We supply short-order kitchens that cook frozen and fresh food side by side, and their present griddles go cold under a fresh load.
We want a commercial gas griddle whose plate is heated by steam, to go on our own open stand.

1. It fills one 36 in (914 mm) place in the cooking line, within 5 mm, and is at most 1,000 mm deep without its cord.
2. The cooking face is at least 0.55 m² and at most 250 mm above the stand.
3. The stand has four posts, 50 mm square, with M6 screws at 848 mm across and 649 mm front to back.
4. The cook sets 93 to 204 °C. The face stays even within 10 °C, also with a 200 mm band of it under frozen food. It reaches 204 °C from cold in 20 minutes.
5. Natural gas arrives at the rear left on a 1/2 NPT thread, and the hood allows 75,000 BTU/h. There is no water line, and nobody to top up water.
6. Power is a 120 V NEMA 5-15 outlet. No exposed part within the cook's reach carries mains voltage.
7. If the flame, the power or the temperature control fails, the gas shuts off by itself.
8. Grease ends in a GN 1/3 pan (325 x 176 mm) that comes out at the front.
9. Valves, fuse and controls are reached from the front with the griddle in place.
10. The kitchen reaches 40 °C and is greasy, and people lean on the griddle: 500 N over any corner.
11. Ready to cook, it weighs at most 160 kg.
12. We need 1,200 a year at a works cost of 3,000 dollars or less. Our maker is a sheet-metal and welding shop without a stamping press, and there is no money for forming dies.

**Design reasoning**

**Steam at 204 °C with no water line**

An open steam chamber stops at 100 °C. Saturated steam at 204 °C stands at 16 bar gauge, so the griddle is a pressure vessel. A boiler that vents or drains its steam would need feed water, which the kitchen hasn't got. I therefore seal a fixed charge under the plate: 6 l of distilled water, about a fifth of the chamber, with the air drawn off. Steam condenses fastest under cold food and the water drips back. Below 100 °C the chamber is under vacuum.

The cooking plate is the chamber's lid. In 5 mm 304, an extra 10 kW/m² drawn by frozen food costs 10,000 x 0.005 / 16 = 3 K through the steel. Whether the face keeps within the 10 °C isn't shown by that: the 10 kW/m² is a guess, and what frozen food draws must be measured.

**Tying two flat plates together**

At 16 bar the lid, 882 x 720 mm inside the chamber, is pushed up with about 1.0 MN. Flat plates can't bear that across the whole span, and dimpled plates need dies. So 285 round stays of 12.7 mm tie lid and pan together, at a pitch of 44 x 45 mm.

I size for the 28 bar at which the relief opens. By the ASME rule for stayed plates, the stress is about 2.8 x 44 x 45 / (2.1 x 5²) = 106 MPa, where hot 304 may bear 123. That limits a square pitch to 48 mm. Plate of 8 mm would allow 77 mm and far fewer stays, but it adds about 1.8 m² x 3 mm x 7.9 = 43 kg and saves only some 12 kg of pins. The griddle would reach about 161 kg, just over the limit, and take some 4 minutes longer to heat up.

Each stay carries 2.8 x (44 x 45 - 127) = 5.2 kN, or 41 MPa. The stays are bought weld pins, shot onto the lid by drawn arc. Their chamfered ends pass through 14.3 mm holes in the pan and get a 5 mm fillet outside. They stand 8 mm proud, so their length sets nothing.

**When the temperature control fails**

A thermocouple in a bent well reads the water. The well is tacked to the pan over a burner, so if the water is lost it reads the hot pan and stops the burners.

Behind it stands a fusible cutout in its own well in the steam. Solder melts at 221 °C, a rod drops and a switch opens the 24 V supply. Last comes a 28 bar bursting disc, which blows downward behind the griddle.

**Fire in 44 mm**

Bar burners with free flames draw much of their air through the firebox, and that surplus carries heat up the flue. With gas capped at 75,000 BTU/h and a short heat-up wanted, I choose two infrared burners with cordierite tiles. All their air comes in through the mixing tubes. The tiles' faces lie 44 mm under the pan.

A 2.6 mm jet at 5 in of water column passes 5.3 mm² x 58 m/s x 0.8 = 0.25 l/s, or 9.3 kW. Two of these and a 1.05 mm pilot give 67,900 BTU/h. The pilot lies crosswise between the main burners, under a hood that leads its flame to both. Hot gas runs backward past two barriers and up a flue of 637 x 44 mm inside.

**Two valves and a proved flame**

The control valve holds two valves in series, each lifted by its own coil, and a solenoid valve after it feeds the main burners. Springs close them all when current stops. An ignition module sparks the pilot, and only a sensed flame powers the temperature controller.

A modulating valve would hold the setting more closely, but could add some hundreds of dollars to a 3,000 dollar griddle. On-off firing is enough: water and steel store about 67 kJ/K, so at some 12 kW into the chamber they warm 1 K in 6 seconds.

**Controls under the trough**

The burners end 30 mm above the stand, so a control valve 105 mm tall beneath them would lift the cooking face from 212 to almost 290 mm, over the limit. So the gas train and the controls go in a box under the grease trough, 121 mm deep, with an open front of 854 x 141 mm. The knob ends 29 mm inside that opening. Because hands can reach in, the knob, switch and lamps run on 24 V, and the transformer and fuse wiring sit under a cover that the cord enters through the rear wall.

Grease falls from the trough through a collar and chute into the pan, which hangs between rails 180 mm apart. The gas pipe runs back inside the left housing and ends in an elbow turned down, which keeps the depth to 903 mm.

**Shapes for laser, brake and torch**

Laser-cut and bent sheet needs no dies of its own. The chamber is 5 mm 304 with an inner bend radius of 6.5 mm, and most of the cabinet, flue and burner sheet is 1.5 mm 304 bent at 1.5 mm. One housing shape serves both sides. Four 3 mm gussets carry the M6 inserts for the stand's posts, so that side and end walls both stand on them.

Tubes are sawn from stock, and orifices are turned in brass. The silicone sponge gaskets are cut with steel-rule dies, which form nothing. Valves, fittings, tiles, stays, the disc, the controls and the fasteners are bought.

**Order of assembly**

1. Weld the ends, wells, fill tube, disc neck and studs to the pan. Shoot the stays onto the lid, lower the pan over them, and weld the seams and fillets.
2. Proof test at 41 bar with the neck capped. Weld on the disc, test at 41 bar again with equal pressure on both sides of the disc, and leak test. Put in 6 l of water, draw off the air, pinch the fill tube and weld its mouth.
3. Fit thermocouple, cutout and flue front. Hang the burners in the combustion box, fasten it under the chamber and add the flue back.
4. Build the cabinet with its gas train and controls, and fasten it under the top on its gaskets.
5. Add chute, inlet pipe, hoses, cord, wires and pan slide. Test for gas leaks and earth, and set the regulators hot.

**Check against the brief**

- Width: met, 914 mm. Depth: met, 903 mm over the inlet elbow.
- Cooking face: met, 904 x 715 mm or 0.65 m², 212 mm above the stand.
- Stand: met, M6 inserts at 848 x 649 mm.
- Setting range of 93 to 204 °C: met by the controller. Evenness: to be tested.
- Heat-up in 20 minutes: to be tested. Half filled, with 14.5 l, the chamber would store 104 kJ/K x 184 K, or 19 MJ, and with 55 to 65% of 19.9 kW reaching it that takes 25 to 29 minutes. With 6 l it is (104 - 8.5 x 4.3) x 184 K = 12.4 MJ, or 16 to 19 minutes. The face's loss to the room, some 0.7 kW on average, makes that 17 to 20.2 minutes, a miss at the slow end. Larger main jets, within the hood's 75,000 BTU/h, must make that up. With a third less heat stored than in a half-filled chamber, evenness must be tested too. As 6 l over the pan's 0.60 m² between the stays is only 10 mm deep, the face must be levelled within 5 mm across and 5 mm front to back, which leaves 5 mm of water in the highest corner. Before release it must be checked that no patch above a burner runs dry at that tilt, also when the pan has warped in welding. The buyer must be asked whether the stand can be levelled that closely.
- Gas: met, 67,900 BTU/h on a 1/2 NPT inlet. No water line: met.
- Outlet and mains within reach: met, with 120 V enclosed.
- Shut-off: to be tested. Loss of flame or current closes the valves, but the solder link's creep at 204 °C is unknown. At full fire the steam warms 1 K in 6 seconds and may be 9 K ahead of the solder when the link lets go. That is 230 °C and 27 bar, only 1 bar short of the disc, whose usual tolerance of 5% lets it burst from 26.6 bar. The link must be made quicker, or the disc's rating raised and the chamber reckoned anew, and then it must be tested that the link acts first. The link works once and is then replaced.
- Grease pan: met, 176 mm between rails 180 mm apart. The trough's opening, 27 cm², is tighter than the 44 cm² collar below it and will clog first.
- Kitchen at 40 °C: to be tested. I estimate 85 °C at the ignition module, and 100 °C at the cord with its heat sleeve soiled, where it may bear 105. Common ignition modules bear only 70 to 80, so one for more heat must be found, or the module shielded. Grease is to be tested too, as the box's front is open.
- 500 N over a corner: to be tested. The housing's top flange takes the load at bolt heads 21 mm in from its wall, and may yield slightly there. Before the test it needs an angle welded under it at the bolts, which is still to be sized and isn't in the model yet.
- Mass: met, 130 kg with water.
- Reach from the front: met, through the opening of 854 x 141 mm. The transformer comes out only after the chute.
- No forming dies: met.
- Cost: not costed. On-off firing, shared housings and bought pins serve it. The 285 stay fillets work against it: at a minute each they take almost five hours per griddle, or 5,700 hours for 1,200 a year. Cost and welding capacity must be worked out before release.

The disc's own weld can't be tested at 41 bar from inside alone, since the disc would burst at 28. A tee therefore joins the fill tube and the disc's outlet to one pump, which keeps the pressure equal on both sides of the disc. Before release the disc's maker has to confirm that its housing bears this.

design.py (build123d, millimetres) builds the pieces and their assembly, and ends with product, the parts list, where each made piece names the folder of its shop programs. Its other words: bodies: what moves as one, the first standing still; joins: how the copies of a body hold; joints: a tree, each at 0 in the pose drawn; holds_by: the pair that keeps a setting, or hand, or load; stops: copies that meet at the end of a range; springs: their two ends; cables: drawn only; order: each copy with the way it comes from, and how far; show: about six seconds of the product at work; gas: the working gas of a hot-air engine; stands: false if it is held, hung or bolted down; mounted: what a wall, door or bench holds; carries: the load of its use; yearly: how many are made in a year; spec: the ratings, loads, sizes and flows of such a product. Part 1 of 2:

FILE: design.py
"""Gas griddle with a sealed steam chamber and an open front, for bolting to a stand."""
import math

from build123d import *

# Datum: x = 0 in the middle, y = 0 on the control box's face, z = 0 under the pan slide. Pairs are (from, to).

# Stock
T, HEAVY, PLATE, PLATE_R = 1.5, 3, 5, 6.5  # sheets (bent at a radius of their thickness); plate and its inner bend radius
GAP, SLIT, PLAY, WELD_GAP = 0.5, 1, 0.3, 0.2  # corner seams in sheet; relief slits in plate; room for cut and bent parts to go in
GASKET, SEAL, STRIP = 3, 2, (1.5, 21)  # silicone sponge against grease: free, squeezed by a third, front strip's edges

# Top
HW, FRONT, BACK = 457, -11, 825
PAN_Z, TROUGH_Z, COOK_Z = 166, 189, 224
LIP_Z, CHEEK_Z, SPLASH_Z = 234, 280, 331
CHEEK_Y, LEVEL_Y = 106, 770  # the splash walls rise between these
STEP_Y, STEP_ANGLE = 100, 65
UNDER, OUTER_R = COOK_Z - PLATE, PLATE_R + PLATE
STEP_FOOT = STEP_Y - (UNDER - TROUGH_Z) / math.tan(math.radians(STEP_ANGLE))
TROUGH = [(FRONT, LIP_Z), (FRONT, TROUGH_Z), (STEP_FOOT, TROUGH_Z), (STEP_Y, UNDER)]
TROUGH_RADII = [0, OUTER_R, OUTER_R, PLATE_R]

# Steam chamber: 16 bar at 204 C, and built for the 28 bar of its bursting disc, at 231 C, where 304 may bear 123 MPa.
# At 16 and 28 bar the stayed plates bear 60 and 106 MPa (ASME UG-47), and each stay 3.0 and 5.2 kN, where its fillet may bear 11
# It holds 6 l of distilled water, 10 deep, which is not drawn
BW, PAN_Y, PAN_LIP = 446, (86, 816), 191.5
BEVEL = 4  # the walls are welded right through from outside; under the trough its bend makes the groove. Drawn unfilled
# The stays are shot onto the cook plate by drawn arc, through a template of the pan's holes. Their chamfers lead them through the pan, which rests on its walls alone.
# They stand 8 +-1 proud, and get a fillet of 5 all round; what lies against the pan keeps 12.5 from a stay's axis.
STAY_D, STAY_PROUD, STAY_LEAD, STAY_COLLAR, STAY_PITCH = 12.7, 8, 1.5, (18, 4), (44, 45)
STAY_L, STAY_HOLE = UNDER - PAN_Z + STAY_PROUD, STAY_D + 1.6  # the root gap stays within 1.6, even where a stay touches one side
STAYS = [(p.position.X, p.position.Y + sum(PAN_Y) / 2) for p in GridLocations(*STAY_PITCH, 19, 15).local_locations]
CELL_Y = STAYS[0][1] + STAY_PITCH[1] / 2  # between the first two rows of stays
WELL_AT, FILL_AT, CUTOUT_AT = [(k * STAY_PITCH[0], CELL_Y) for k in (4.5, -3.5, 1.5)]
WELL_D, WELL_WALL, PINCH, FILL_L = 8, 1.5, (1.2 * 8, 10), 90  # tube of the well and the filler; a pinch's taper and flat
# The sensor well is tacked to the pan over a burner: it reads the water, and if that is lost it reads the pan and stops the burners
WELL_MOUTH, WELL_RISE, WELL_SLOPE, WELL_R, WELL_L, WELL_TAP = 14, 32, 20, 16, 170, 10
WELL_Z = PLATE + WELL_D / 2
WELL_WAY = [(0, 0, -WELL_MOUTH), (0, 0, WELL_RISE), (0, (WELL_RISE - WELL_Z) / math.tan(math.radians(WELL_SLOPE)), WELL_Z), (0, WELL_L, WELL_Z)]
DISC_AT, DISC_D, NECK_WALL, NECK_L = (-374, 205), 12, 2, 30  # in the steam room, on a neck in the back wall
DRILL_POINT = 118

# Grease chute, and slide for a GN 1/3 pan (325 x 176)
CHUTE_X, CHUTE_Y, COLLAR, COLLAR_WALL, COLLAR_R = 289, 48.5, (100, 50), 2, 6
COLLAR_Z, CHUTE_Z = 124, (11, 137)
CHUTE_SCREWS, CHUTE_WELDS = [(-26, 129), (26, 129)], [(0, 16), (0, 131)]  # unscrewed, the chute drops out through the floor
DRAIN = ((CHUTE_X - 45, CHUTE_X + 45), (28, 58))
CHUTE_WAY = ((CHUTE_X - 58, CHUTE_X + 58), (20, 77))
SLIDE_X, SLIDE_L, RAIL_IN, RAIL_LIP, RAIL_FOOT, RAIL_LEAD = 305, 330, 90, 14, 14, 9
SLIDE_SCREWS = [(177, 69), (418, 60), (418, 300)]  # outside the rails
POST_ROOM = 50  # the rail's foot is cut away so far each side of its middle, for a post or leg of 50

# Cabinet
BASE, BOX_D, BOX_STEP, HOUSE_END = 12, 121, 83, 814
BOX_Z, HOUSE_Z, FLOOR, WALL = TROUGH_Z - SEAL, PAN_Z - SEAL, BASE + T, BOX_D - T
FRAME, OPENING_Z, NOTCH = 19, (29, 170), ((-20, 6), (17, 30))
VENTS, VENT = [(-318 + 140 * k, 55) for k in range(4)], (80, 6)
PANEL_SCREWS = [(x, 177) for x in (-418, 0, 418)]
BOX_INSERTS = [(-340, 27), (-253, 27), (-27, 22), (169, 25), (417, 27), (417, 100)]
HOUSE_L, HOUSE_W, HOUSE_TOP, HOUSE_Y = HOUSE_END - BOX_D, 90, 35, (BOX_D + HOUSE_END) / 2
HOUSE_INSERT, HOUSE_STUDS, TOOL_HOLE = (22, HOUSE_L / 2 - 22), (21, (-240, 0, 240)), 16  # in from the side, along from the middle
HOUSE_BOLTS = [(20, 140), (56, 62)]  # in from the side, height
BOLTS = [(s * (BW - x), z) for s in (-1, 1) for x, z in HOUSE_BOLTS]
WINDOW = ((-50, 130), (45, 148))
COVER, COVER_NOTCH = ((-75, 172), (31, 156)), ((-20, 12), (20, 86))
LABEL, LABEL_T, LABEL_AT = (127, 140), 0.5, (196, 87)
STUD_HOLE, SNUG_HOLE, BOLT_HOLE, CLINCH_HOLE, INSERT_AF, CONDUIT, GROMMET = 7, 5.5, 12.5, 5.4, 9, 22.5, 14
WIDE_HOLE, WIDE_WASHER = 9, (15, 2)  # over a weld stud's flange, with room for the heat
GUSSET, GUSSET_H, HEAD_HOLE = 84, 35, 14  # a leg insert is set in its gusset, its head flush in the housing's floor

# Flue and combustion box
FLUE_HW, DUCT_HW, FLUE_Y, FLUE_Z, DUCT_Z = 342, 320, (828, 875), 382, 332
FLUE_LIP, FLUE_FOOT, FLUE_EYE = 11, 50, (856, 322)
FIRE_Y, FIRE_Z, FIRE_HW, FLANGE_X = 239, 122, 339.5, 332

# Burners: width, length, depth, mixing tube's diameter, length and drop. Through tiles that are 35% open, each jet draws in 15 to 25% more air than its gas needs
MAIN, PILOT = (150, 440, 80, 42, 260, 49), (140, 90, 52, 18, 70, 29)
MAIN_X, MAIN_Y, PILOT_MID = 165, 470, 320
BURNERS = [(MAIN, -MAIN_X, MAIN_Y), (MAIN, MAIN_X, MAIN_Y), (PILOT, 0, PILOT_MID)]
BURNER_FLANGE, TILE, TILE_LAP, PORT_RIM, TUBE_WALL = 18, 13, 8, 10, 1
JET_STAND, JET_REACH, MAIN_JET, PILOT_JET = 25, 20, 2.6, 1.05  # natural gas at 5 and 3.5 in WC: 2 x 31,800 and 4,300 BTU/h
JET_AF, JET_HEAD, JET_L, JET_BORE, JET_RELIEF, JET_CHAMFER = 14, 6, 13, (5, 15), (8.4, 2), 0.8
BARRIER_Y, DEFLECTOR_Y = 710, 315
IGNITER, IGNITER_NOTCH = Vector(0, FIRE_Y - T, 137), (34, 152)  # on the pilot burner, whose lip closes a notch in the combustion box

# Gas train: thread sizes as (major diameter, pitch). Pipe and orifice threads are sealed with compound; the tapers are drawn parallel
NPT2, NPT4, NPT8, FLARE = (21.3, 1.81), (13.7, 1.41), (10.3, 0.94), (22.2, 1.81)  # 1/2, 1/4, 1/8 NPT; 5/8 SAE flare
M3, M5, M6, M10F, M12F, M22F = (3, 0.5), (5, 0.8), (6, 1), (10, 1), (12, 1), (22, 1)
GAS_Y, GAS_Z, PIPE_L, EAR_X = 82, 73, 762, -140
ENGAGE, NIPPLE_GAP, ELBOW, STREET = 13.5, 11, 29, 41  # wrench-tight to ASME B1.20.1; elbows to ASME B16.3
EAR_PLAY = (3.5, 2)  # from the valves to the bracket's left and right ear, so that no taper thread has to stop on an ear
SOLENOID_ENDS, CONTROL_ENDS, UNION_HL, COILS, LIFT = (33, 33), (50, 59), 22, (-20, 26), 9
SOLENOID_X = EAR_X - T - EAR_PLAY[1] - SOLENOID_ENDS[1]
CONTROL_X = SOLENOID_X - SOLENOID_ENDS[0] - NIPPLE_GAP - CONTROL_ENDS[1]
UNION_X = CONTROL_X - CONTROL_ENDS[0] - NIPPLE_GAP - UNION_HL
NIPPLES = [UNION_X + UNION_HL + NIPPLE_GAP / 2, CONTROL_X + CONTROL_ENDS[1] + NIPPLE_GAP / 2]
PIPE_X, FLARE_X = UNION_X - UNION_HL + ENGAGE - STREET, EAR_X + EAR_PLAY[1]
CLAMP, CLAMP_R, CLAMP_LEG = Vector(PIPE_X, HOUSE_END + 19, GAS_Z - NPT2[0] / 2), 14, 12  # a U-bolt draws the inlet pipe onto its support
PIPE_Y = GAS_Y + ELBOW - ENGAGE
BRANCH, PILOT_Y, PILOT_Z, REGULATOR_X, TEE_X, OUTLET_Y = (39, -12), 44, 40, -178, -133, 76
BRANCH_X, REGULATOR_BACK, STUB_D = CONTROL_X + BRANCH[0], 12.5, 6.35
JETS = [(x, y - size[1] / 2 - JET_STAND, FIRE_Z - size[5]) for size, x, y in BURNERS]
MANIFOLD_Y, MANIFOLD_D, SOCKET = JETS[0][1] - JET_REACH, 12.7, (20, 35)
MANIFOLD_L = JETS[1][0] - 2 * SOCKET[0]
FLARE_TIP, TEE_TIP, HOSE_R, PILOT_HOSE_D, PILOT_HOSE_R = 32, 40, 45, 9.5, 25

# Fusible cutout, in a well that stands in the steam. The solder melts at 221 C and frees the rod by 230 C (27 bar); the switch then opens the 24 V supply
CUTOUT = Vector(*CUTOUT_AT, PAN_Z)
CUTOUT_WEB, CUTOUT_SEAT, CUTOUT_SWITCH, SWITCH_HOLES = 10, 28, (48, -64), 25.4
SOLDER_T, WASHER_T, ROD_D, ROD_L, HOOK_R, HOOK_TIP = 1.5, 1.6, 1.6, 42, 2.5, 20
CUP_D, CUP_BORE, CUP_RIM, CUP_DEPTH, CUP_FLOOR, WASHER_D = 22, 18.5, 4, 34, 1.5, 18
SOLDER_Z = CUP_DEPTH - SOLDER_T
PRESS_SPRING = (1.2, 16, CUTOUT_SEAT + SOLDER_Z - WASHER_T, 75, 9)  # wire, outside, fitted and free length, coils
PULL_SPRING = (0.6, 6, 34, 27, 22)  # pulls with 2.3 N on a lever that needs 0.7
HOOK_Z = -ROD_L - HOOK_R + (ROD_D + PULL_SPRING[0]) / 2  # its hooks go round the rod and the lever
LEVER_Z = HOOK_Z - PULL_SPRING[2]

# The cook's controls, all on 24 V, stand low and far from the chamber, just inside the right end of the opening
DASH_X, DASH_Y, DASH_Z, DASH_FOOT = (379, 432), 48, (30, 140), 22
DIAL, SWITCH, LAMPS = (408, 58), (408, 120), [(400, 91), (416, 91)]
DIAL_PIN, SWITCH_KEY = 10, (3.2, 13)  # keep the controller and the switch from turning
DIAL_SWEEP, DIAL_TICKS, TICK = 270, 9, (15, 19)  # 200 to 400 F in steps of 25
# All that carries 120 V is shut in under the mains cover, which the cord enters through the wall
MAINS_X, MAINS_Z, MAINS_Y, MAINS_FOOT = (244, 336), (19, 123), WALL - 40, 17
TRANSFORMER, TOROID, MODULE = Vector(sum(MAINS_X) / 2, WALL, 80), (80, 34, 3), Vector(200, WALL, 76)  # toroid: diameter, height, floor of its potted middle
FUSE, LEAD_HOLE = (97, 32), (99, 106)  # in the cover's left side
CORD_HOLE, WIRE_HOLE, SPARK_HOLE = (322, 33), (315, 140), (MODULE.X, 142)
SPLICES = [Vector(235 + 21 * k, 14, 70) for k in range(3)]  # on the valves' 24 V leads
EARTHS = [Vector(CHUTE_X, CHUTE_Y - COLLAR[1] / 2, 146), Vector(296, WALL, 31)]  # for the 24 V common, and for the cord
GLAND, PLUG = Vector(BW - 66, HOUSE_END, 100), Vector(112, 1161, 13)
# From the gland to its grommet the cord lies in a bright sleeve, which throws back the heat of the combustion box
SLEEVE_D, SLEEVE_BORE, CORD_R = 12, 10, 40
CORD_WAY = [*((GLAND.X, HOUSE_END - y, GLAND.Z) for y in (11, 30)), (385, 660, 26), (385, 260, 22), *((CORD_HOLE[0], BOX_D + y, CORD_HOLE[1]) for y in (40, 2))]

X, Y, Z = Vector(1, 0, 0), Vector(0, 1, 0), Vector(0, 0, 1)
ADD, CUT = Mode.ADD, Mode.SUBTRACT


def both(a, middle=0):
    return (middle - a, middle + a)


def burner_studs(size):
    """A main burner has its flanges at the sides, the pilot at front and back."""
    x, y, out = size[0] / 2, size[1] / 2, BURNER_FLANGE / 2
    x, y = (x + out, y - 25) if size == MAIN else (x - 20, y + out)
    return [(u, v) for u in both(x) for v in both(y)]


# M5 studs with their nuts, by what they hold: kind, host, way, grip, places. A weld bolt's head limits the gasket's squeeze.
STUDS = {
    "box": ("Weld bolt", "Cook plate-1", -Z, SEAL + T, [(x, 11, TROUGH_Z) for x in (*both(380), *both(130))]),
    **{side: ("Weld bolt", "Chamber pan-1", -Z, SEAL + T, [(x, HOUSE_Y + y, PAN_Z) for y in HOUSE_STUDS[1]]) for side, x in zip(("left", "right"), both(BW - HOUSE_STUDS[0]))},
    "fire": ("Weld stud", "Chamber pan-1", -Z, T + WIDE_WASHER[1], [(x, y, PAN_Z) for x in both(FLANGE_X) for y in (321, 685)]),
    "flue": ("Weld stud", "Chamber pan-1", -Z, T + WIDE_WASHER[1], [(x, 790, PAN_Z) for x in (-280, 0, 280)]),
    "cutout": ("Weld stud", "Chamber pan-1", -Z, T + WIDE_WASHER[1], [(CUTOUT.X + x, CUTOUT.Y - 2, PAN_Z) for x in (34, 70)]),
    **{key: ("Weld bolt", host, -Y, SEAL + 1.4, [tuple(p)]) for key, host, p in zip(("common", "earth"), ("Drain collar-1", "Box back-1"), EARTHS)},
    "duct": ("Weld bolt", "Flue front-1", Y, T, [(x, FLUE_Y[0] + T, z) for x in both(FLANGE_X) for z in (140, 225, 310)]),
    "burners": ("Weld bolt", "Combustion box-1", -Z, T, [(x + u, y + v, FIRE_Z) for size, x, y in BURNERS for u, v in burner_studs(size)]),
    "igniter": ("Weld bolt", "Pilot body-1", -Y, T, [tuple(IGNITER + X * x) for x in both(24)]),
    "valves": ("Clinch stud", "Box back-1", -Y, T, [(x, WALL, 107) for x in (-347, -137)]),
    "cover": ("Clinch stud", "Box back-1", -Y, T, [(x, WALL, 95) for x in (COVER[0][0] + 10, COVER[0][1] - 10)]),
    "dash": ("Clinch stud", "Box back-1", -Y, HEAVY, [(DASH_X[0] - 13, WALL, z) for z in (45, 125)]),
    "transformer": ("Clinch stud", "Box back-1", -Y, TOROID[2], [tuple(TRANSFORMER)]),
    "module": ("Clinch stud", "Box back-1", -Y, T, [tuple(MODULE + Z * z) for z in both(43)]),
    "mains": ("Clinch stud", "Box back-1", -Y, T, [(x, WALL, sum(MAINS_Z) / 2) for x in (MAINS_X[0] - 9, MAINS_X[1] + 9)]),
}
ON_PAN, THROUGH = ("fire", "flue", "cutout"), ("duct", "burners", "igniter")  # through: the head is welded behind the sheet
ON_WALL = ("valves", "cover", "dash", "transformer", "module", "mains")
STUD_LIST = [(key, kind, way, grip, Vector(p)) for key, (kind, _, way, grip, places) in STUDS.items() for p in places]


def stud_holes(key, origin=(0, 0, 0)):
    """Where a set of studs passes through a sheet, in that sheet's two axes."""
    return [((p - origin).X, (p - origin).Y if way.Z else (p - origin).Z) for k, _, way, _, p in STUD_LIST if k == key]


# Features. A sketch across "X" has the axes y, z; across "Y" x, z; across "Z" x, y.
def push(face, axis, span, mode=ADD, at=((0, 0),)):
    plane, way = {"X": (Plane.YZ, X), "Y": (Plane.XZ, Y), "Z": (Plane.XY, Z)}[axis]
    extrude([Pos(way * span[0]) * (plane * (Pos(*p) * face)) for p in at], span[1] - span[0], dir=way, mode=mode)


def profile(axis, points, span, radii=(), mode=ADD):
    face = Face(Wire.make_polygon(points))
    for point, r in zip(points, radii):
        if r:
            face = face.fillet_2d(r, [face.vertices().sort_by_distance(point)[0]])
    push(face, axis, span, mode)


def block(axis, u, v, span, r=0, mode=ADD):
    profile(axis, [(u[0], v[0]), (u[1], v[0]), (u[1], v[1]), (u[0], v[1])], span, [r] * 4, mode)


def section(across, flats=0):
    """A circle, or a polygon of that size across its flats."""
    with BuildSketch() as s:
        RegularPolygon(across / 2, flats, major_radius=False, rotation=180 / flats) if flats else Circle(across / 2)
    return s.face()


def slot(length, width):
    with BuildSketch() as s:
        SlotOverall(length, width)
    return s.face()


def boss(axis, at, across, span, flats=0):
    push(section(across, flats), axis, span, ADD, at)


def holes(axis, at, across, span, flats=0):
    push(section(across, flats), axis, span, CUT, at)


def fold(axis, path, span, t=T, r=T):
    """A bent strip: path is one face's line with sharp corners, and the metal lies to its left."""
    near = [Vector(p) for p in path]
    n = [Vector(a.Y - b.Y, b.X - a.X).normalized() for a, b in zip(near, near[1:])]
    far = [p + (u + v) * (t / (1 + u.dot(v))) for p, u, v in zip(near, n[:1] + n, n + n[-1:])]
    left = [u.cross(v).Z > 0 for u, v in zip(n, n[1:])]
    profile(axis, near + far[::-1], span, [0, *(r + t * k for k in left), 0, 0, *(r + t * (not k) for k in left[::-1])])


def stack(way, steps, start=0, mode=ADD):
    """Steps of (reach, across, flats) along a way from the origin."""
    for reach, *shape in steps:
        extrude(Plane(way * start, X if way.X == 0 else Y, way) * section(*shape), reach - start, dir=way, mode=mode)
        start = reach


def drill(d, span):
    """A blind hole up the z axis that ends in the drill's point."""
    stack(Z, [(span[1], d)], span[0], CUT)
    with Locations(Z * span[1]):
        Cone(d / 2, 0, d / 2 / math.tan(math.radians(DRILL_POINT / 2)), align=(Align.CENTER, Align.CENTER, Align.MIN), mode=CUT)


def bent(points, d, r, mode=ADD):
    """A round wire or passage through points."""
    with BuildLine() as line:
        FilletPolyline(*points, radius=r) if len(points) > 2 else Line(*points)
    path = line.wire()
    sweep(Plane(path @ 0, z_dir=path % 0) * section(d), path, mode=mode)
    return path


def tube(d, wall, length):
    with BuildPart() as p:
        stack(Z, [(length, d)])
        stack(Z, [(length, d - 2 * wall)], mode=CUT)
    return p.part


def pinch(plane):
    """Goes on from a tube's end with a length that is pressed shut and welded."""
    wide, end = math.pi * (WELL_D - WELL_WALL) / 2 + WELL_WALL, plane.offset(PINCH[0])
    loft([plane * section(WELL_D), end * slot(wide, 2 * WELL_WALL)])
    extrude(end * slot(wide, 2 * WELL_WALL), PINCH[1], dir=plane.z_dir)
    loft([plane * section(WELL_D - 2 * WELL_WALL), end * slot(wide - 2 * WELL_WALL, 0.1)], mode=CUT)


# Steam chamber
def make_cook_plate():  # the slits and the rear corners are welded shut, but drawn open
    x, z = HW - OUTER_R, UNDER + OUTER_R  # where the bends of the splash walls begin and end
    with BuildPart() as p:
        fold("X", [*TROUGH, (CHEEK_Y - SLIT, UNDER)], both(HW - PLATE), PLATE, PLATE_R)
        fold("Y", [(-HW, LIP_Z), (-HW, UNDER), (HW, UNDER), (HW, LIP_Z)], (CHEEK_Y, BACK - PLATE - SLIT), PLATE, PLATE_R)
        block("Z", both(x), (BACK - OUTER_R, BACK), (UNDER, z), mode=CUT)
        fold("X", [(CHEEK_Y - SLIT, UNDER), (BACK, UNDER), (BACK, SPLASH_Z)], both(x - SLIT), PLATE, PLATE_R)
        block("Y", both(HW - PLATE - GAP), (z, SPLASH_Z), (BACK - PLATE, BACK))
        for s in both(1):
            profile("X", [(CHEEK_Y, z), (BACK, z), (BACK, SPLASH_Z), (LEVEL_Y, SPLASH_Z), (CHEEK_Y, CHEEK_Z)], (s * (HW - PLATE), s * HW))
            profile("Y", [(s * x, z), (s * x, COOK_Z + SLIT), (s * (HW - PLATE - GAP), z)], (BACK - PLATE, BACK))  # ear that closes the corner
        block("Z", *DRAIN, (TROUGH_Z, TROUGH_Z + PLATE), 6, CUT)
    return p.part


def make_trough_end():
    with BuildPart() as p:
        profile("X", [*TROUGH, (CHEEK_Y, UNDER), (CHEEK_Y, CHEEK_Z)], (0, PLATE), TROUGH_RADII)
    return p.part


def make_chamber_pan():
    with BuildPart() as p:
        fold("Y", [(-BW, UNDER), (-BW, PAN_Z), (BW, PAN_Z), (BW, UNDER)], PAN_Y, PLATE, PLATE_R)
        profile("X", [*TROUGH, (CHEEK_Y, UNDER), (CHEEK_Y, CHEEK_Z)], both(BW), TROUGH_RADII, CUT)  # the walls follow the step
        for s in both(1):
            profile("Y", [(s * BW, UNDER), (s * BW, UNDER - BEVEL), (s * (BW - BEVEL), UNDER)], PAN_Y, mode=CUT)
        for at, d in ((STAYS, STAY_HOLE), ([WELL_AT, FILL_AT], WELL_D + WELD_GAP), ([CUTOUT_AT], CUP_D + WELD_GAP)):
            holes("Z", at, d, (PAN_Z, PAN_Z + PLATE))
    return p.part


def chamber_end(top):
    """The outer face is at y = 0."""
    x, z = BW - PLATE - PLAY, PAN_Z + PLATE
    profile("Y", [(-x, z), (x, z), (x, top), (-x, top)], (0, PLATE), [PLATE_R] * 2)
    profile("X", [(0, z), (BEVEL, z), (0, z + BEVEL)], both(x), mode=CUT)


def make_chamber_front():
    with BuildPart() as p:
        chamber_end(PAN_LIP)
    return p.part

def make_chamber_back():
    with BuildPart() as p:
        chamber_end(UNDER)
        profile("X", [(0, UNDER), (BEVEL, UNDER), (0, UNDER - BEVEL)], both(BW), mode=CUT)
        holes("Y", [(-DISC_AT[0], DISC_AT[1])], DISC_D + WELD_GAP, (0, PLATE))
    return p.part


def make_sensor_well():
    with BuildPart() as p:
        bent(WELL_WAY, WELL_D, WELL_R)
        bent(WELL_WAY, WELL_D - 2 * WELL_WALL, WELL_R, CUT)
        pinch(Plane(WELL_WAY[-1], X, Y))
        stack(Z, [(WELL_TAP - WELL_MOUTH, M6[0])], -WELL_MOUTH, CUT)
    return p.part

def make_fill_tube():  # its round tail takes the fitting for test, water and vacuum, and its middle is pinched shut while the pump runs
    tail = (FILL_L - PINCH[1]) / 2 - PINCH[0]
    with BuildPart() as p:
        add(tube(WELL_D, WELL_WALL, tail))
        pinch(Plane.XY.offset(tail))
        mirror(about=Plane.XY.offset(FILL_L / 2))  # the tail's mouth is welded shut before the jaws open, but drawn open
    return p.part


def make_disc_neck():  # takes a cap for the proof test; the bursting disc is butt welded to it afterwards
    return tube(DISC_D, NECK_WALL, NECK_L)


def make_bursting_disc():  # blows downward, behind the griddle
    with BuildPart() as p:
        stack(Y, [(10, DISC_D), (22, 20, 6), (40, 18)], -PLATE)
        boss("Z", [(0, 31)], 15, (-35, 0))
        stack(Y, [(16, 8)], -PLATE, CUT)
        stack(Y, [(37, 11)], 16.5, CUT)
        holes("Z", [(0, 31)], 10, (-35, 0))
    return p.part


# Grease way
def make_drain_collar():
    with BuildPart() as p:
        block("Z", both(COLLAR[0] / 2), both(COLLAR[1] / 2), (COLLAR_Z, TROUGH_Z), COLLAR_R)
        block("Z", both(COLLAR[0] / 2 - COLLAR_WALL), both(COLLAR[1] / 2 - COLLAR_WALL), (COLLAR_Z, TROUGH_Z), COLLAR_R - COLLAR_WALL, CUT)
        holes("Y", CHUTE_SCREWS, M3[0], (-COLLAR[1] / 2, 0))
    return p.part


def make_chute_half():  # in two lapped halves so that the brake can fold it
    x, y = COLLAR[0] / 2 + WELD_GAP + T, COLLAR[1] / 2 + WELD_GAP + T
    with BuildPart() as p:
        fold("Z", [(-x, 8), (-x, -y), (x + T, -y), (x + T, y - COLLAR_R - T)], CHUTE_Z, r=COLLAR_R)
        holes("Y", CHUTE_SCREWS, 3.4, (-y, T - y))
        holes("X", CHUTE_WELDS, 2.5, (x, x + T))  # plug welds
    return p.part


def make_slide_plate():
    left, right = both(RAIL_IN + RAIL_FOOT, SLIDE_X)
    with BuildPart() as p:
        block("Z", (left, right), (T, SLIDE_L), (BASE - T, BASE), 2)
        for x, y in SLIDE_SCREWS:
            block("Z", (min(x, right) - 12, max(x, left) + 12), both(12, y), (BASE - T, BASE), 4)
        block("Z", (SLIDE_X + RAIL_IN + T, BW), both(POST_ROOM, SLIDE_L / 2), (BASE - T, BASE), 4, CUT)
        block("Z", CHUTE_WAY[0], (-BOX_D, CHUTE_WAY[1][1]), (BASE - T, BASE), 4, CUT)
        fold("X", [(SLIDE_L - 9, BASE - T), (SLIDE_L + T, BASE - T), (SLIDE_L + T, 0)], both(60, SLIDE_X))  # stops the pan under the chute
        holes("Z", SLIDE_SCREWS, 4.5, (BASE - T, BASE))
    return p.part


def make_slide_rail():
    y, top = SLIDE_L / 2 - T, BASE - 2 * T
    with BuildPart() as p:
        fold("Y", [(T - RAIL_LIP, 0), (T, 0), (T, top), (RAIL_FOOT, top)], both(y))
        for s in both(1):  # the lip is cut back, to lead the pan in
            profile("X", [(s * y, top - T), (s * (y - RAIL_LEAD), 2 * T), (s * (y - RAIL_LEAD), 0), (s * y, 0)], (-RAIL_LIP, T), mode=CUT)
        block("X", both(POST_ROOM), (top - T - GAP, BASE), (0, RAIL_FOOT), mode=CUT)
    return p.part


# Cabinet
def make_control_box():
    edge, floor = BW - 2 * T, BW - FRAME
    with BuildPart() as p:
        fold("X", [(BOX_STEP, BOX_Z), (0, BOX_Z), (0, BASE), (BOX_D, BASE)], (0, floor))
        fold("X", [(BOX_STEP, BOX_Z), (0, BOX_Z), (0, BASE), (8, BASE)], (0, edge))
        fold("Z", [(0, 0), (BW, 0), (BW, 8)], (BASE + 2 * T, BOX_Z - 2 * T))
        profile("X", [(2 * T, BASE + 2 * T), (BOX_D, BASE + 2 * T), (BOX_D, HOUSE_Z), (BOX_STEP, HOUSE_Z), (BOX_STEP, BOX_Z), (2 * T, BOX_Z)], (BW - T, BW))
        fold("Y", [(floor + GAP, BASE), (BW, BASE), (BW, BASE + 9)], (10, BOX_D))
        holes("Z", [(floor + 9, 87)], 6, (BASE, FLOOR))
        holes("Z", [(400, 103)], 9, (BASE, FLOOR))
        mirror(about=Plane.YZ)
        block("Y", both(floor), OPENING_Z, (0, T), mode=CUT)
        block("Y", *NOTCH, (0, T), mode=CUT)
        holes("Y", PANEL_SCREWS, CLINCH_HOLE, (0, T))
        block("Z", *CHUTE_WAY, (BASE, BOX_Z), 4, CUT)
        holes("Z", stud_holes("box"), STUD_HOLE, (BOX_Z - T, BOX_Z))
        push(slot(*VENT), "Z", (BASE, FLOOR), CUT, VENTS)
        holes("Z", BOX_INSERTS, INSERT_AF, (BASE, FLOOR), 6)
        holes("Z", SLIDE_SCREWS[:2], CLINCH_HOLE, (BASE, FLOOR))
    return p.part


def make_box_back():  # steps up to the box's top, to screen the chamber's hot front
    with BuildPart() as p:
        fold("X", [(BOX_D, FLOOR), (BOX_D, HOUSE_Z), (BOX_STEP, HOUSE_Z), (BOX_STEP, BOX_Z - T)], both(BW - 2 * T))
        block("Y", both(BW - T), (BASE + 2 * T, HOUSE_Z - 2 * T), (WALL, BOX_D))
        block("Y", *WINDOW, (WALL, BOX_D), 6, CUT)
        holes("Y", [(PIPE_X, GAS_Z)], CONDUIT, (WALL, BOX_D))
        holes("Y", [CORD_HOLE, WIRE_HOLE, SPARK_HOLE], GROMMET, (WALL, BOX_D))
        holes("Y", BOLTS, 6.6, (WALL, BOX_D))
        holes("Y", [at for key in ON_WALL for at in stud_holes(key)], M5[0], (WALL, BOX_D))
    return p.part


def make_side_housing():  # alike at both ends, so that one piece serves left and right
    y = HOUSE_L / 2
    with BuildPart() as p:
        fold("Y", [(-HOUSE_W, BASE), (0, BASE), (0, HOUSE_Z), (-HOUSE_TOP, HOUSE_Z)], both(y - 2 * T))
        fold("Z", [(-HOUSE_W, -y), (0, -y), (0, y), (-HOUSE_W, y)], (BASE + 2 * T, HOUSE_Z - 2 * T))
        for s in both(1):
            block("Y", (-HOUSE_W, -2 * T), (BASE, HOUSE_Z), (s * (y - T), s * y))
        holes("Y", [(-BW - PIPE_X, GAS_Z), (GLAND.X - BW, GLAND.Z)], CONDUIT, both(y))
        holes("Y", [(-x, z) for x, z in HOUSE_BOLTS], 6.6, both(y))
        for d, span in ((STUD_HOLE, (HOUSE_Z - T, HOUSE_Z)), (TOOL_HOLE, (BASE, FLOOR))):
            holes("Z", [(-HOUSE_STUDS[0], v) for v in HOUSE_STUDS[1]], d, span)
        holes("Z", [(-HOUSE_INSERT[0], v) for v in both(HOUSE_INSERT[1])], HEAD_HOLE, (BASE, FLOOR))
        holes("Z", [(SLIDE_SCREWS[2][0] - BW, SLIDE_SCREWS[2][1] - HOUSE_Y)], CLINCH_HOLE, (BASE, FLOOR))
    return p.part


def make_gusset():  # spot welded to the housing's floor, side and end, so that both walls stand on it
    root = 2 * HEAVY + SLIT
    with BuildPart() as p:
        profile("Z", [(root, root), (GUSSET, root), (GUSSET, 14), (14, GUSSET), (root, GUSSET)], (0, HEAVY))
        for axis in "XY":
            fold(axis, [(0, GUSSET_H), (0, 0), (14, 0)], (root, GUSSET), HEAVY, HEAVY)
        holes("Z", [(HOUSE_INSERT[0] - T,) * 2], INSERT_AF, (0, HEAVY), 6)
    return p.part


def make_front_gasket():
    with BuildPart() as p:
        block("Z", both(BW - T), STRIP, (BOX_Z, BOX_Z + GASKET), 1)
        holes("Z", stud_holes("box"), BOLT_HOLE, (BOX_Z, BOX_Z + GASKET))
    return p.part


def make_end_gasket():
    with BuildPart() as p:
        block("Z", (0, FRAME - T), (STRIP[1], BOX_STEP), (BOX_Z, BOX_Z + GASKET), 1)
    return p.part


def make_side_gasket():
    with BuildPart() as p:
        block("Z", (-HOUSE_TOP, -T), both(HOUSE_L / 2), (HOUSE_Z, HOUSE_Z + GASKET), 1)
        holes("Z", [(-HOUSE_STUDS[0], v) for v in HOUSE_STUDS[1]], BOLT_HOLE, (HOUSE_Z, HOUSE_Z + GASKET))
    return p.part


def make_cover_plate():
    with BuildPart() as p:
        (left, right), (low, high) = COVER
        (a, b), (_, top) = COVER_NOTCH
        profile("Y", [(left, low), (a, low), (a, top), (b, top), (b, low), (right, low), (right, high), (left, high)], (WALL - T, WALL), [3, 3, 10, 10, 3, 3, 3, 3])
        holes("Y", stud_holes("cover"), STUD_HOLE, (WALL - T, WALL))
    return p.part


def make_mains_cover():
    (left, right), (low, high) = MAINS_X, MAINS_Z
    with BuildPart() as p:
        fold("Z", [(left - MAINS_FOOT, WALL - T), (left, WALL - T), (left, MAINS_Y), (right, MAINS_Y), (right, WALL - T), (right + MAINS_FOOT, WALL - T)], (low + 2 * T, high - 2 * T))
        fold("X", [(WALL, high), (MAINS_Y, high), (MAINS_Y, low), (WALL, low)], (left + 2 * T, right - 2 * T))
        for z in (low, high - T):
            block("Z", MAINS_X, (MAINS_Y + 2 * T, WALL), (z, z + T))
        holes("X", [FUSE], M12F[0] + PLAY, (left, left + T))
        holes("X", [LEAD_HOLE], GROMMET, (left, left + T))
        holes("Y", stud_holes("mains"), STUD_HOLE, (WALL - T, WALL))
    return p.part


def make_rating_plate():
    with BuildPart() as p:
        block("X", both(LABEL[0] / 2), both(LABEL[1] / 2), (0, LABEL_T), 5)
    return p.part


# Flue and combustion box
def make_flue_front():
    y, root, leg = (FLUE_Y[0], FLUE_Y[0] + T), PAN_Z + 2 * T, DUCT_HW - T
    with BuildPart() as p:
        profile("Y", [(FLUE_HW, FLUE_Z), (FLUE_HW, FIRE_Z), (leg, FIRE_Z), (leg, root), (0, root), (0, FLUE_Z)], y, [4, 2])
        fold("X", [(y[1] - FLUE_FOOT, PAN_Z - T), (y[1], PAN_Z - T), (y[1], FLUE_Z)], (0, leg - 2 * T))
        mirror(about=Plane.YZ)
        holes("Z", stud_holes("flue"), WIDE_HOLE, (PAN_Z - T, PAN_Z))
        holes("Y", stud_holes("duct"), SNUG_HOLE, y)
    return p.part


def make_flue_back():
    near, far = FLUE_Y[0] + 2 * T, FLUE_Y[1]
    with BuildPart() as p:
        fold("Z", [(FLUE_HW, near), (DUCT_HW, near), (DUCT_HW, far), (-DUCT_HW, far), (-DUCT_HW, near), (-FLUE_HW, near)], (FIRE_Z + 2 * T, DUCT_Z - T))
        fold("X", [(near - T, FIRE_Z), (far, FIRE_Z), (far, DUCT_Z), (far - FLUE_LIP, DUCT_Z + FLUE_LIP)], both(DUCT_HW - 2 * T))
        holes("Y", stud_holes("duct"), STUD_HOLE, (near - T, near))
        holes("X", [FLUE_EYE], 6, both(DUCT_HW))
    return p.part


def make_combustion_box():
    top = PAN_Z - T
    with BuildPart() as p:
        fold("Y", [(-FIRE_HW, top), (-DUCT_HW, top), (-DUCT_HW, FIRE_Z), (DUCT_HW, FIRE_Z), (DUCT_HW, top), (FIRE_HW, top)], (FIRE_Y + 2 * T, FLUE_Y[0]))
        fold("X", [(FIRE_Y, PAN_Z), (FIRE_Y, FIRE_Z), (FIRE_Y + 9, FIRE_Z)], both(DUCT_HW - 2 * T))
        for (w, length, *_), x, y in BURNERS:
            block("Z", both(w / 2 - TILE_LAP, x), both(length / 2 - TILE_LAP, y), (FIRE_Z, FIRE_Z + T), 3, CUT)
        block("Y", both(IGNITER_NOTCH[0]), (BASE, IGNITER_NOTCH[1]), (FIRE_Y, PILOT_MID), 3, CUT)
        holes("Z", stud_holes("fire"), WIDE_HOLE, (top, PAN_Z))
        holes("Z", stud_holes("burners"), SNUG_HOLE, (FIRE_Z, FIRE_Z + T))
    return p.part


def make_barrier():
    with BuildPart() as p:
        fold("X", [(0, 38), (0, 0), (22, 0)], both(110))
        block("Y", both(35), (12, 30), (0, T), 2, CUT)
    return p.part


def make_deflector():  # a hood that leads the pilot's flame over 40 of floor to the first ports of both main tiles
    ports = MAIN_X - MAIN[0] / 2 + PORT_RIM
    with BuildPart() as p:
        fold("X", [(0, 20), (70, 20), (70, 3 * T)], both(ports + 10))
        fold("X", [(70, 9), (70, 0), (92, 0)], both(ports - 10))
    return p.part


# Burners, from the middle of the tile's face
def burner_pan(along, across, half, reach, h, front):
    """A pan with two flanges that run along one axis. front: the line of the first flange, from its edge."""
    fold(along, [*front, (-half, -T), (-half, -h), (half, -h), (half, -T), (half + BURNER_FLANGE, -T)], both(reach - 2 * T))
    fold(across, [(-reach, 0), (-reach, -h), (reach, -h), (reach, 0)], both(half - 2 * T))
    for v in (-reach, reach - T):
        block(along, both(half), (2 * T - h, 0), (v, v + T))
    for u in (-half, half - T):  # the corners are welded gas-tight, but drawn open
        block(across, both(reach - T - GAP), (2 * T - h, -2 * T), (u, u + T))


def burner_holes(size):
    _, length, _, d, _, drop = size
    holes("Y", [(0, -drop)], d + WELD_GAP, (-length / 2, T - length / 2))
    holes("Z", burner_studs(size), STUD_HOLE, (-T, 0))


def tile_ledge(size, windows):  # carries the tile by its rim, clear of the ports
    x, y, bar = size[0] / 2, size[1] / 2, 5
    pitch = (2 * (y - TILE_LAP) + bar) / windows
    with BuildPart() as p:
        block("Z", both(x - T - WELD_GAP), both(y - T - WELD_GAP), (-TILE - T, -TILE), 1)
        for k in range(windows):
            block("Z", both(x - TILE_LAP), both((pitch - bar) / 2, (k - (windows - 1) / 2) * pitch), (-TILE - T, -TILE), 2, CUT)
    return p.part


def tile(size):
    x, y = size[0] // 2, size[1] // 2
    with BuildPart() as p:
        block("Z", both(x - T - 0.1), both(y - T - 0.1), (-TILE, 0))
        push(Face.make_rect(2 * (x - PORT_RIM), 1.3), "Z", (-TILE, 0), CUT, [(0, v) for v in range(PORT_RIM - y, y, PORT_RIM)])
    return p.part


def make_main_body():
    with BuildPart() as p:
        burner_pan("Y", "X", MAIN[0] / 2, MAIN[1] / 2, MAIN[2], [(-MAIN[0] / 2 - BURNER_FLANGE, -T)])
        burner_holes(MAIN)
    return p.part


def make_pilot_body():  # its front flange turns up to carry the igniter, whose gaps are set on the bench
    y, z = IGNITER.Y - PILOT_MID, IGNITER.Z - FIRE_Z
    with BuildPart() as p:
        burner_pan("X", "Y", PILOT[1] / 2, PILOT[0] / 2, PILOT[2], [(y, z + 21), (y, -T)])
        burner_holes(PILOT)
        block("Y", both(14), (z - 8, z + 13), (y, y + T), 3, CUT)
        holes("Y", stud_holes("igniter", Z * FIRE_Z), SNUG_HOLE, (y, y + T))
    return p.part


def make_main_ledge():
    return tile_ledge(MAIN, 3)


def make_pilot_ledge():
    return tile_ledge(PILOT, 1)


def make_main_mixer():
    return tube(MAIN[3], TUBE_WALL, MAIN[4])


def make_pilot_mixer():
    return tube(PILOT[3], TUBE_WALL, PILOT[4])


def make_jet_bracket():
    with BuildPart() as p:
        fold("Z", [(-28, JET_STAND), (-28, 0), (28, 0), (28, JET_STAND)], both(11))
        holes("Y", [(0, 0)], M10F[0] + 0.5, (0, T))
    return p.part


def orifice(d):
    with BuildPart() as p:
        stack(Z, [(-JET_RELIEF[1], M10F[0]), (0, JET_RELIEF[0]), (JET_HEAD, JET_AF, 6)], -JET_L)
        chamfer(p.edges().sort_by(Axis.Z)[0], JET_CHAMFER)
        drill(JET_BORE[0], (-JET_L, JET_BORE[1] - JET_L))
        stack(Z, [(JET_HEAD, d)], mode=CUT)
    return p.part


def make_main_orifice():
    return orifice(MAIN_JET)


def make_pilot_orifice():
    return orifice(PILOT_JET)


def make_manifold_tube():
    return tube(MANIFOLD_D, TUBE_WALL, MANIFOLD_L)


# Brackets
def make_valve_bracket():
    left, front, low, tab = CONTROL_X - CONTROL_ENDS[0] - EAR_PLAY[0] - T, GAS_Y - 22, GAS_Z - 17, PILOT_Y + REGULATOR_BACK
    (a, z), (b, _) = stud_holes("valves")
    with BuildPart() as p:
        fold("Z", [(left + 9, front), (left, front), (left, WALL), (EAR_X, WALL), (EAR_X, front), (EAR_X - 9, front)][::-1], both(17, GAS_Z))
        block("Y", (left + 3 * T, EAR_X - 3 * T), (low, z), (WALL - T, WALL))
        block("Y", (a - 16, b + 16), both(12, z), (WALL - T, WALL), 2)
        fold("X", [(tab + T, PILOT_Z - 10), (tab + T, low - 4), (WALL, low - 4), (WALL, GAS_Z)], both(15, REGULATOR_X))
        push(slot(20, STUD_HOLE), "Y", (WALL - T, WALL), CUT, stud_holes("valves"))
        holes("X", [(GAS_Y, GAS_Z)], 22, (left, EAR_X))
        push(slot(16, 4.5), "Y", (tab, tab + T), CUT, [(REGULATOR_X, PILOT_Z)])
    return p.part


def make_pipe_support():
    wall = HOUSE_END - CLAMP.Y
    with BuildPart() as p:
        fold("X", [(11, 0), (wall, 0), (wall, -40)], both(CLAMP_R + 10), HEAVY, HEAVY)
        holes("Z", [(x, 0) for x in both(CLAMP_R)], 6.6, (-HEAVY, 0))
    return p.part


def make_control_bracket():
    with BuildPart() as p:
        fold("Z", [(DASH_X[0] - DASH_FOOT, WALL - HEAVY), (DASH_X[0], WALL - HEAVY), (DASH_X[0], DASH_Y), (DASH_X[1], DASH_Y)], DASH_Z, HEAVY, HEAVY)
        holes("Y", stud_holes("dash"), STUD_HOLE, (WALL - HEAVY, WALL))
        for at, d in (([DIAL, *LAMPS], M10F[0]), ([SWITCH], M22F[0]), ([(DIAL[0], DIAL[1] - DIAL_PIN)], 3)):
            holes("Y", at, d + PLAY, (DASH_Y, DASH_Y + HEAVY))
        block("Y", both(SWITCH_KEY[0] / 2, SWITCH[0]), (SWITCH[1], SWITCH[1] + SWITCH_KEY[1]), (DASH_Y, DASH_Y + HEAVY), mode=CUT)
        for place in PolarLocations(sum(TICK) / 2, DIAL_TICKS, 90 - DIAL_SWEEP / 2, DIAL_SWEEP, endpoint=True).local_locations:
            push(place * Face.make_rect(TICK[1] - TICK[0], 0.3), "Y", (DASH_Y, DASH_Y + 0.3), CUT, [DIAL])
    return p.part

# Cutout, from the chamber's bottom at the rod
def make_cutout_bracket():
    y, (x, z) = CUTOUT_WEB + T, CUTOUT_SWITCH
    with BuildPart() as p:
        profile("Y", [(-12, -CUTOUT_SEAT - 9), (20, z - 14), (82, z - 14), (82, -9), (22, -9), (22, -CUTOUT_SEAT - 9)], (CUTOUT_WEB, y))
        fold("X", [(y, -9), (y, 0), (-10, 0)], (22, 82))
        fold("X", [(y, -CUTOUT_SEAT - 9), (y, -CUTOUT_SEAT), (-12, -CUTOUT_SEAT)], both(12))
        holes("Z", stud_holes("cutout", CUTOUT), WIDE_HOLE, (-T, 0))
        push(slot(2 * HOOK_R + ROD_D + 0.4, ROD_D + 0.2), "Z", (-CUTOUT_SEAT - T, -CUTOUT_SEAT), CUT, [(HOOK_R, 0)])  # guides both legs of the rod
        holes("Y", [(u, z) for u in both(SWITCH_HOLES / 2, x)], 3.4, (CUTOUT_WEB, y))
    return p.part


def make_cutout_well():
    with BuildPart() as p:
        stack(Z, [(CUP_DEPTH + CUP_FLOOR, CUP_D)], -CUP_RIM)
        stack(Z, [(CUP_DEPTH, CUP_BORE)], -CUP_RIM, CUT)
    return p.part

def make_cutout_rod():
    with BuildPart() as p:
        with BuildLine(Plane.XZ):
            Line((0, CUP_DEPTH), (0, -ROD_L))
            JernArc((0, -ROD_L), (0, -1), HOOK_R, 180)
            Line((2 * HOOK_R, -ROD_L), (2 * HOOK_R, HOOK_TIP - ROD_L))
        with BuildSketch(Plane.XY.offset(CUP_DEPTH)):
            Circle(ROD_D / 2)
        sweep()
    return p.part


def make_press_spring():
    return tube(PRESS_SPRING[1], PRESS_SPRING[0], PRESS_SPRING[2])


def make_pull_spring():
    return tube(PULL_SPRING[1], PULL_SPRING[0], PULL_SPRING[2])


# Bought round parts: sold as, metal, bore, legs. A leg: way, steps, and at its end (male, thread or plain socket, length).
IRON, BRASS, STEEL, BLACK = ("malleable cast iron", "blackened steel"), ("brass CW617N", "brass"), ("stainless steel 304", "stainless steel"), ("PA6-GF30 V0", "black plastic")
MALE, FEMALE = True, False


def ferrule(way, block, d):
    return (way, [(block / 2, block, 4), (SOCKET[0], d + 4), (SOCKET[1], d + 7, 6)], (FEMALE, (d, 0), SOCKET[1] - SOCKET[0]))


def flare(way, tip, *steps):
    return (way, [*steps, (tip, FLARE[0])], (MALE, FLARE, 18))


def nut(thread, across, height):
    return [(Z, [(height, across, 6)], (FEMALE, thread, height))]


def barrel(way, thread, length, *front):
    return [(-way, front, None), (way, [(length, thread[0])], (MALE, thread, length))]


ROUND = {
    "Inlet pipe": ("1/2 NPT x 30 in pipe nipple, schedule 40", ("mild steel S235", "blackened steel"), 15.8, [(w, [(PIPE_L / 2, NPT2[0])], (MALE, NPT2, 19)) for w in (Y, -Y)]),
    "Street elbow": ("street elbow 1/2 NPT", IRON, 15, [(Y, [(19, 28), (ELBOW, 33)], (FEMALE, NPT2, ENGAGE)), (X, [(17, 28), (STREET, NPT2[0])], (MALE, NPT2, 19))]),
    "Inlet elbow": ("elbow 1/2 NPT", IRON, 15, [(w, [(19, 28), (ELBOW, 33)], (FEMALE, NPT2, ENGAGE)) for w in (-Y, -Z)]),
    "Union": ("ground-joint union 1/2 NPT", IRON, 15, [(w, [(11, 46, 8), (UNION_HL, 29, 8)], (FEMALE, NPT2, ENGAGE)) for w in (X, -X)]),
    "Close nipple": ("1/2 NPT x 1-1/2 in pipe nipple, schedule 40", ("mild steel S235", "blackened steel"), 15.8, [(w, [(ENGAGE + NIPPLE_GAP / 2, NPT2[0])], (MALE, NPT2, 18)) for w in (X, -X)]),
    "Flare connector": ("male connector 5/8 flare x 1/2 NPT", BRASS, 12, [(-X, [(ENGAGE + T + 2 * EAR_PLAY[1], NPT2[0])], (MALE, NPT2, 19)), flare(X, FLARE_TIP, (8, 24, 6))]),
    "Branch elbow": ("street elbow 1/8 NPT", BRASS, 5.5, [(Z, [(7, 14, 4), (18, NPT8[0])], (MALE, NPT8, 9)), (-Y, [(14, 14, 4)], (FEMALE, NPT8, 6))]),
    "Branch coupling": ("compression elbow 1/4 tube x 1/8 NPT", BRASS, 4.6, [(Y, [(7, 14, 4), (18, NPT8[0])], (MALE, NPT8, 9)), (X, [(10, 11), (21, 13, 6)], (FEMALE, (STUB_D, 0), 12))]),
    "Reducing nipple": ("standpipe adapter 1/4 tube stub x 1/4 NPT", BRASS, 4.6, [(-X, [(2.5, 16, 6), (16, STUB_D)], None), (X, [(2.5, 16, 6), (16.5, NPT4[0])], (MALE, NPT4, 13))]),
    "Test tee": ("male branch tee 1/4 NPT", BRASS, 7, [(-Y, [(21, 18, 4)], (FEMALE, NPT4, 9)), (Y, [(17, 18, 4)], (FEMALE, NPT4, 9)), (-X, [(24, NPT4[0])], (MALE, NPT4, 13))]),
    "Outlet elbow": ("compression elbow 3/8 tube x 1/4 NPT", BRASS, 7, [ferrule(X, 16, PILOT_HOSE_D), (-Y, [(24, NPT4[0])], (MALE, NPT4, 13))]),
    "Manifold tee": ("compression tee 1/2 tube x 5/8 flare", BRASS, 10, [ferrule(X, 24, MANIFOLD_D), ferrule(-X, 24, MANIFOLD_D), flare(-Y, TEE_TIP)]),
    "Main jet elbow": ("compression elbow 1/2 tube x M10x1 female", BRASS, 8, [ferrule(X, 20, MANIFOLD_D), (Y, [(JET_REACH, 20, 4)], (FEMALE, M10F, JET_L))]),
    "Pilot jet elbow": ("compression elbow 3/8 tube x M10x1 female", BRASS, 7, [ferrule(-X, 16, PILOT_HOSE_D), (Y, [(JET_REACH, 16, 4)], (FEMALE, M10F, JET_L))]),
    "Weld bolt": ("projection weld bolt M5 x 12, flat head 12 x 2, stainless A2", STEEL, 0, [(Z, [(SEAL, 12), (SEAL + 12, M5[0])], (MALE, M5, 12))]),
    "Weld stud": ("weld stud M5 x 12, ISO 13918 PT, stainless A2", STEEL, 0, [(Z, [(1, 6.5), (12, M5[0])], (MALE, M5, 10))]),
    "Flange nut": ("serrated flange nut M5, DIN 6923, stainless A2", STEEL, 0, [(Z, [(1.2, 11.8), (5, 8, 6)], (FEMALE, M5, 5))]),
    "Leg insert": ("hexagonal blind rivet nut M6, flat head, stainless", STEEL, 6, [(-Z, [(1.5, 13)], None), (Z, [(14, INSERT_AF, 6)], (FEMALE, M6, 7))]),
    "Gland": ("cable gland 1/2 NPT, cable 6 to 10 mm, nylon", BLACK, 8, [(-Y, [(6, 24, 6), (10, 21), (22, 24, 6), (27, 19)], None), (Y, [(11, NPT2[0])], (MALE, NPT2, 11))]),
    "Gland nut": ("locknut 1/2 NPT, nylon", BLACK, 0, nut(NPT2, 27, 6)),
    "Switch nut": ("panel nut M22x1", BLACK, 0, nut(M22F, 27, 4)),
    "Fuse nut": ("panel nut M12x1", BLACK, 0, nut(M12F, 15, 3)),
    "Panel nut": ("panel nut M10x1", BRASS, 0, nut(M10F, 12, 2)),
    "Splice": ("closed-end crimp connector, insulated, 0.5-2.5 mm2", ("PA6", "white plastic"), 0, [(-Y, [(8, 6.5), (18, 4.5)], None)]),
    "Stay": (f"drawn-arc weld pin, unthreaded, chamfered, 1/2 in x {STAY_L} as welded, stainless 304", STEEL, 0, [(Z, [(STAY_PROUD, STAY_D), (STAY_PROUD + PLATE, STAY_HOLE), (STAY_L - STAY_COLLAR[1], STAY_D), (STAY_L, STAY_COLLAR[0])], None)]),
    "Fuse holder": ("panel fuse holder with 3AG slow fuse 0.75 A 250 V", BLACK, 0, barrel(X, M12F, 30, (2, 15), (9, 12))),
    "Power lamp": ("panel indicator lamp 10 mm, 28 V 1 W, green", ("PC", "green plastic"), 0, barrel(Y, M10F, 30, (2, 13), (5, 10))),
    "Heat lamp": ("panel indicator lamp 10 mm, 28 V 1 W, red", ("PC", "red plastic"), 0, barrel(Y, M10F, 30, (2, 13), (5, 10))),
    "Switch": ("short rotary switch with keyed M22x1 bush and tags, off-on, detented, 24 V 3 A", BLACK, 0, barrel(Y, M22F, 30, (5, 29))),
}
# Terminals, from each unit's origin
PINS = {
    "Fuse holder": [(35, y, 0) for y in both(3)], "Power lamp": [(x, 35, 0) for x in both(2.5)], "Heat lamp": [(x, 35, 0) for x in both(2.5)],
    "Switch": [(x, 35, 0) for x in both(5)],
    "Controller": [(x, 36, -15) for x in (-18, -9, 0, 9, 18)],  # 24 V, common, heat, thermocouple + and -
    "Transformer": [(X * (TOROID[0] / 2 + 3)).rotate(Axis.Y, a) - Y * 22 for a in (80, 65, -125, -140)],  # live, neutral, 24 V, common
    "Ignition module": [*((12, -31, z) for z in (-24, -12, 0, 12, 24)), (-5, -31, 24)],  # 24 V, pilot valve, flame proved, common, sensor, spark
    "Control valve": [(c + x, 0, 69) for c in COILS for x in both(15)],
    "Solenoid valve": [(x, 0, 82) for x in both(18)],
    "Cutout switch": [(29, y, 0) for y in both(5)],
    "Igniter": [(x, -19, 0) for x in both(8)],
}


def pins(name, way):
    for tip in PINS[name]:
        bent([tip, Vector(tip) - way * 6], 2.5, 0)


def ports(legs):
    """Sinks the threads and sockets into a part's legs."""
    for way, steps, end in legs:
        if end and end[0] == FEMALE:
            stack(way, [(steps[-1][0], end[1][0])], steps[-1][0] - end[2], CUT)


def make_round(name):
    _, _, bore, legs = ROUND[name]
    corner = any(a[0].dot(b[0]) == 0 for a in legs for b in legs)
    with BuildPart() as p:
        if corner:
            _, across, *flats = legs[0][1][0]
            Box(across, across, across) if flats else Sphere(across / 2, rotation=(45, 35, 0))
        for way, steps, _ in legs:
            stack(way, steps)
        for way, steps, _ in legs if bore else ():
            stack(way, [(steps[-1][0], bore)], -bore / 2 * corner, CUT)
        ports(legs)
        if name in PINS:
            pins(name, legs[-1][0])
        if name == "Stay":
            chamfer(p.edges().sort_by(Axis.Z)[0], STAY_LEAD)
        if name == "Switch":
            block("Y", both(SWITCH_KEY[0] / 2 - 0.15), (10, SWITCH_KEY[1] - PLAY), (0, HEAVY - GAP))
            stack(-Y, [(5, 8.2)], -5, CUT)
    return p.part


def valve_legs(ends):
    return [(w, [(reach, 30, 4)], (FEMALE, NPT2, ENGAGE)) for w, reach in zip((-X, X), ends)]


def valve_ways(x, ends):
    """Inlet to the room over the seat, seat to outlet, and the plunger's guide"""
    ports(valve_legs(ends))
    for d, span in ((12, (-10, 6)), (20, (6, 20)), (12.2, (20, 41 + LIFT))):
        holes("Z", [(x, 0)], d, span)
    bent([(ENGAGE - ends[0] - 4, 0, -3), (x - 8, 0, 13)], 10, 0, CUT)
    bent([(x, 0, -5), (ends[1] - ENGAGE + 2, 0, -2)], 10, 0, CUT)
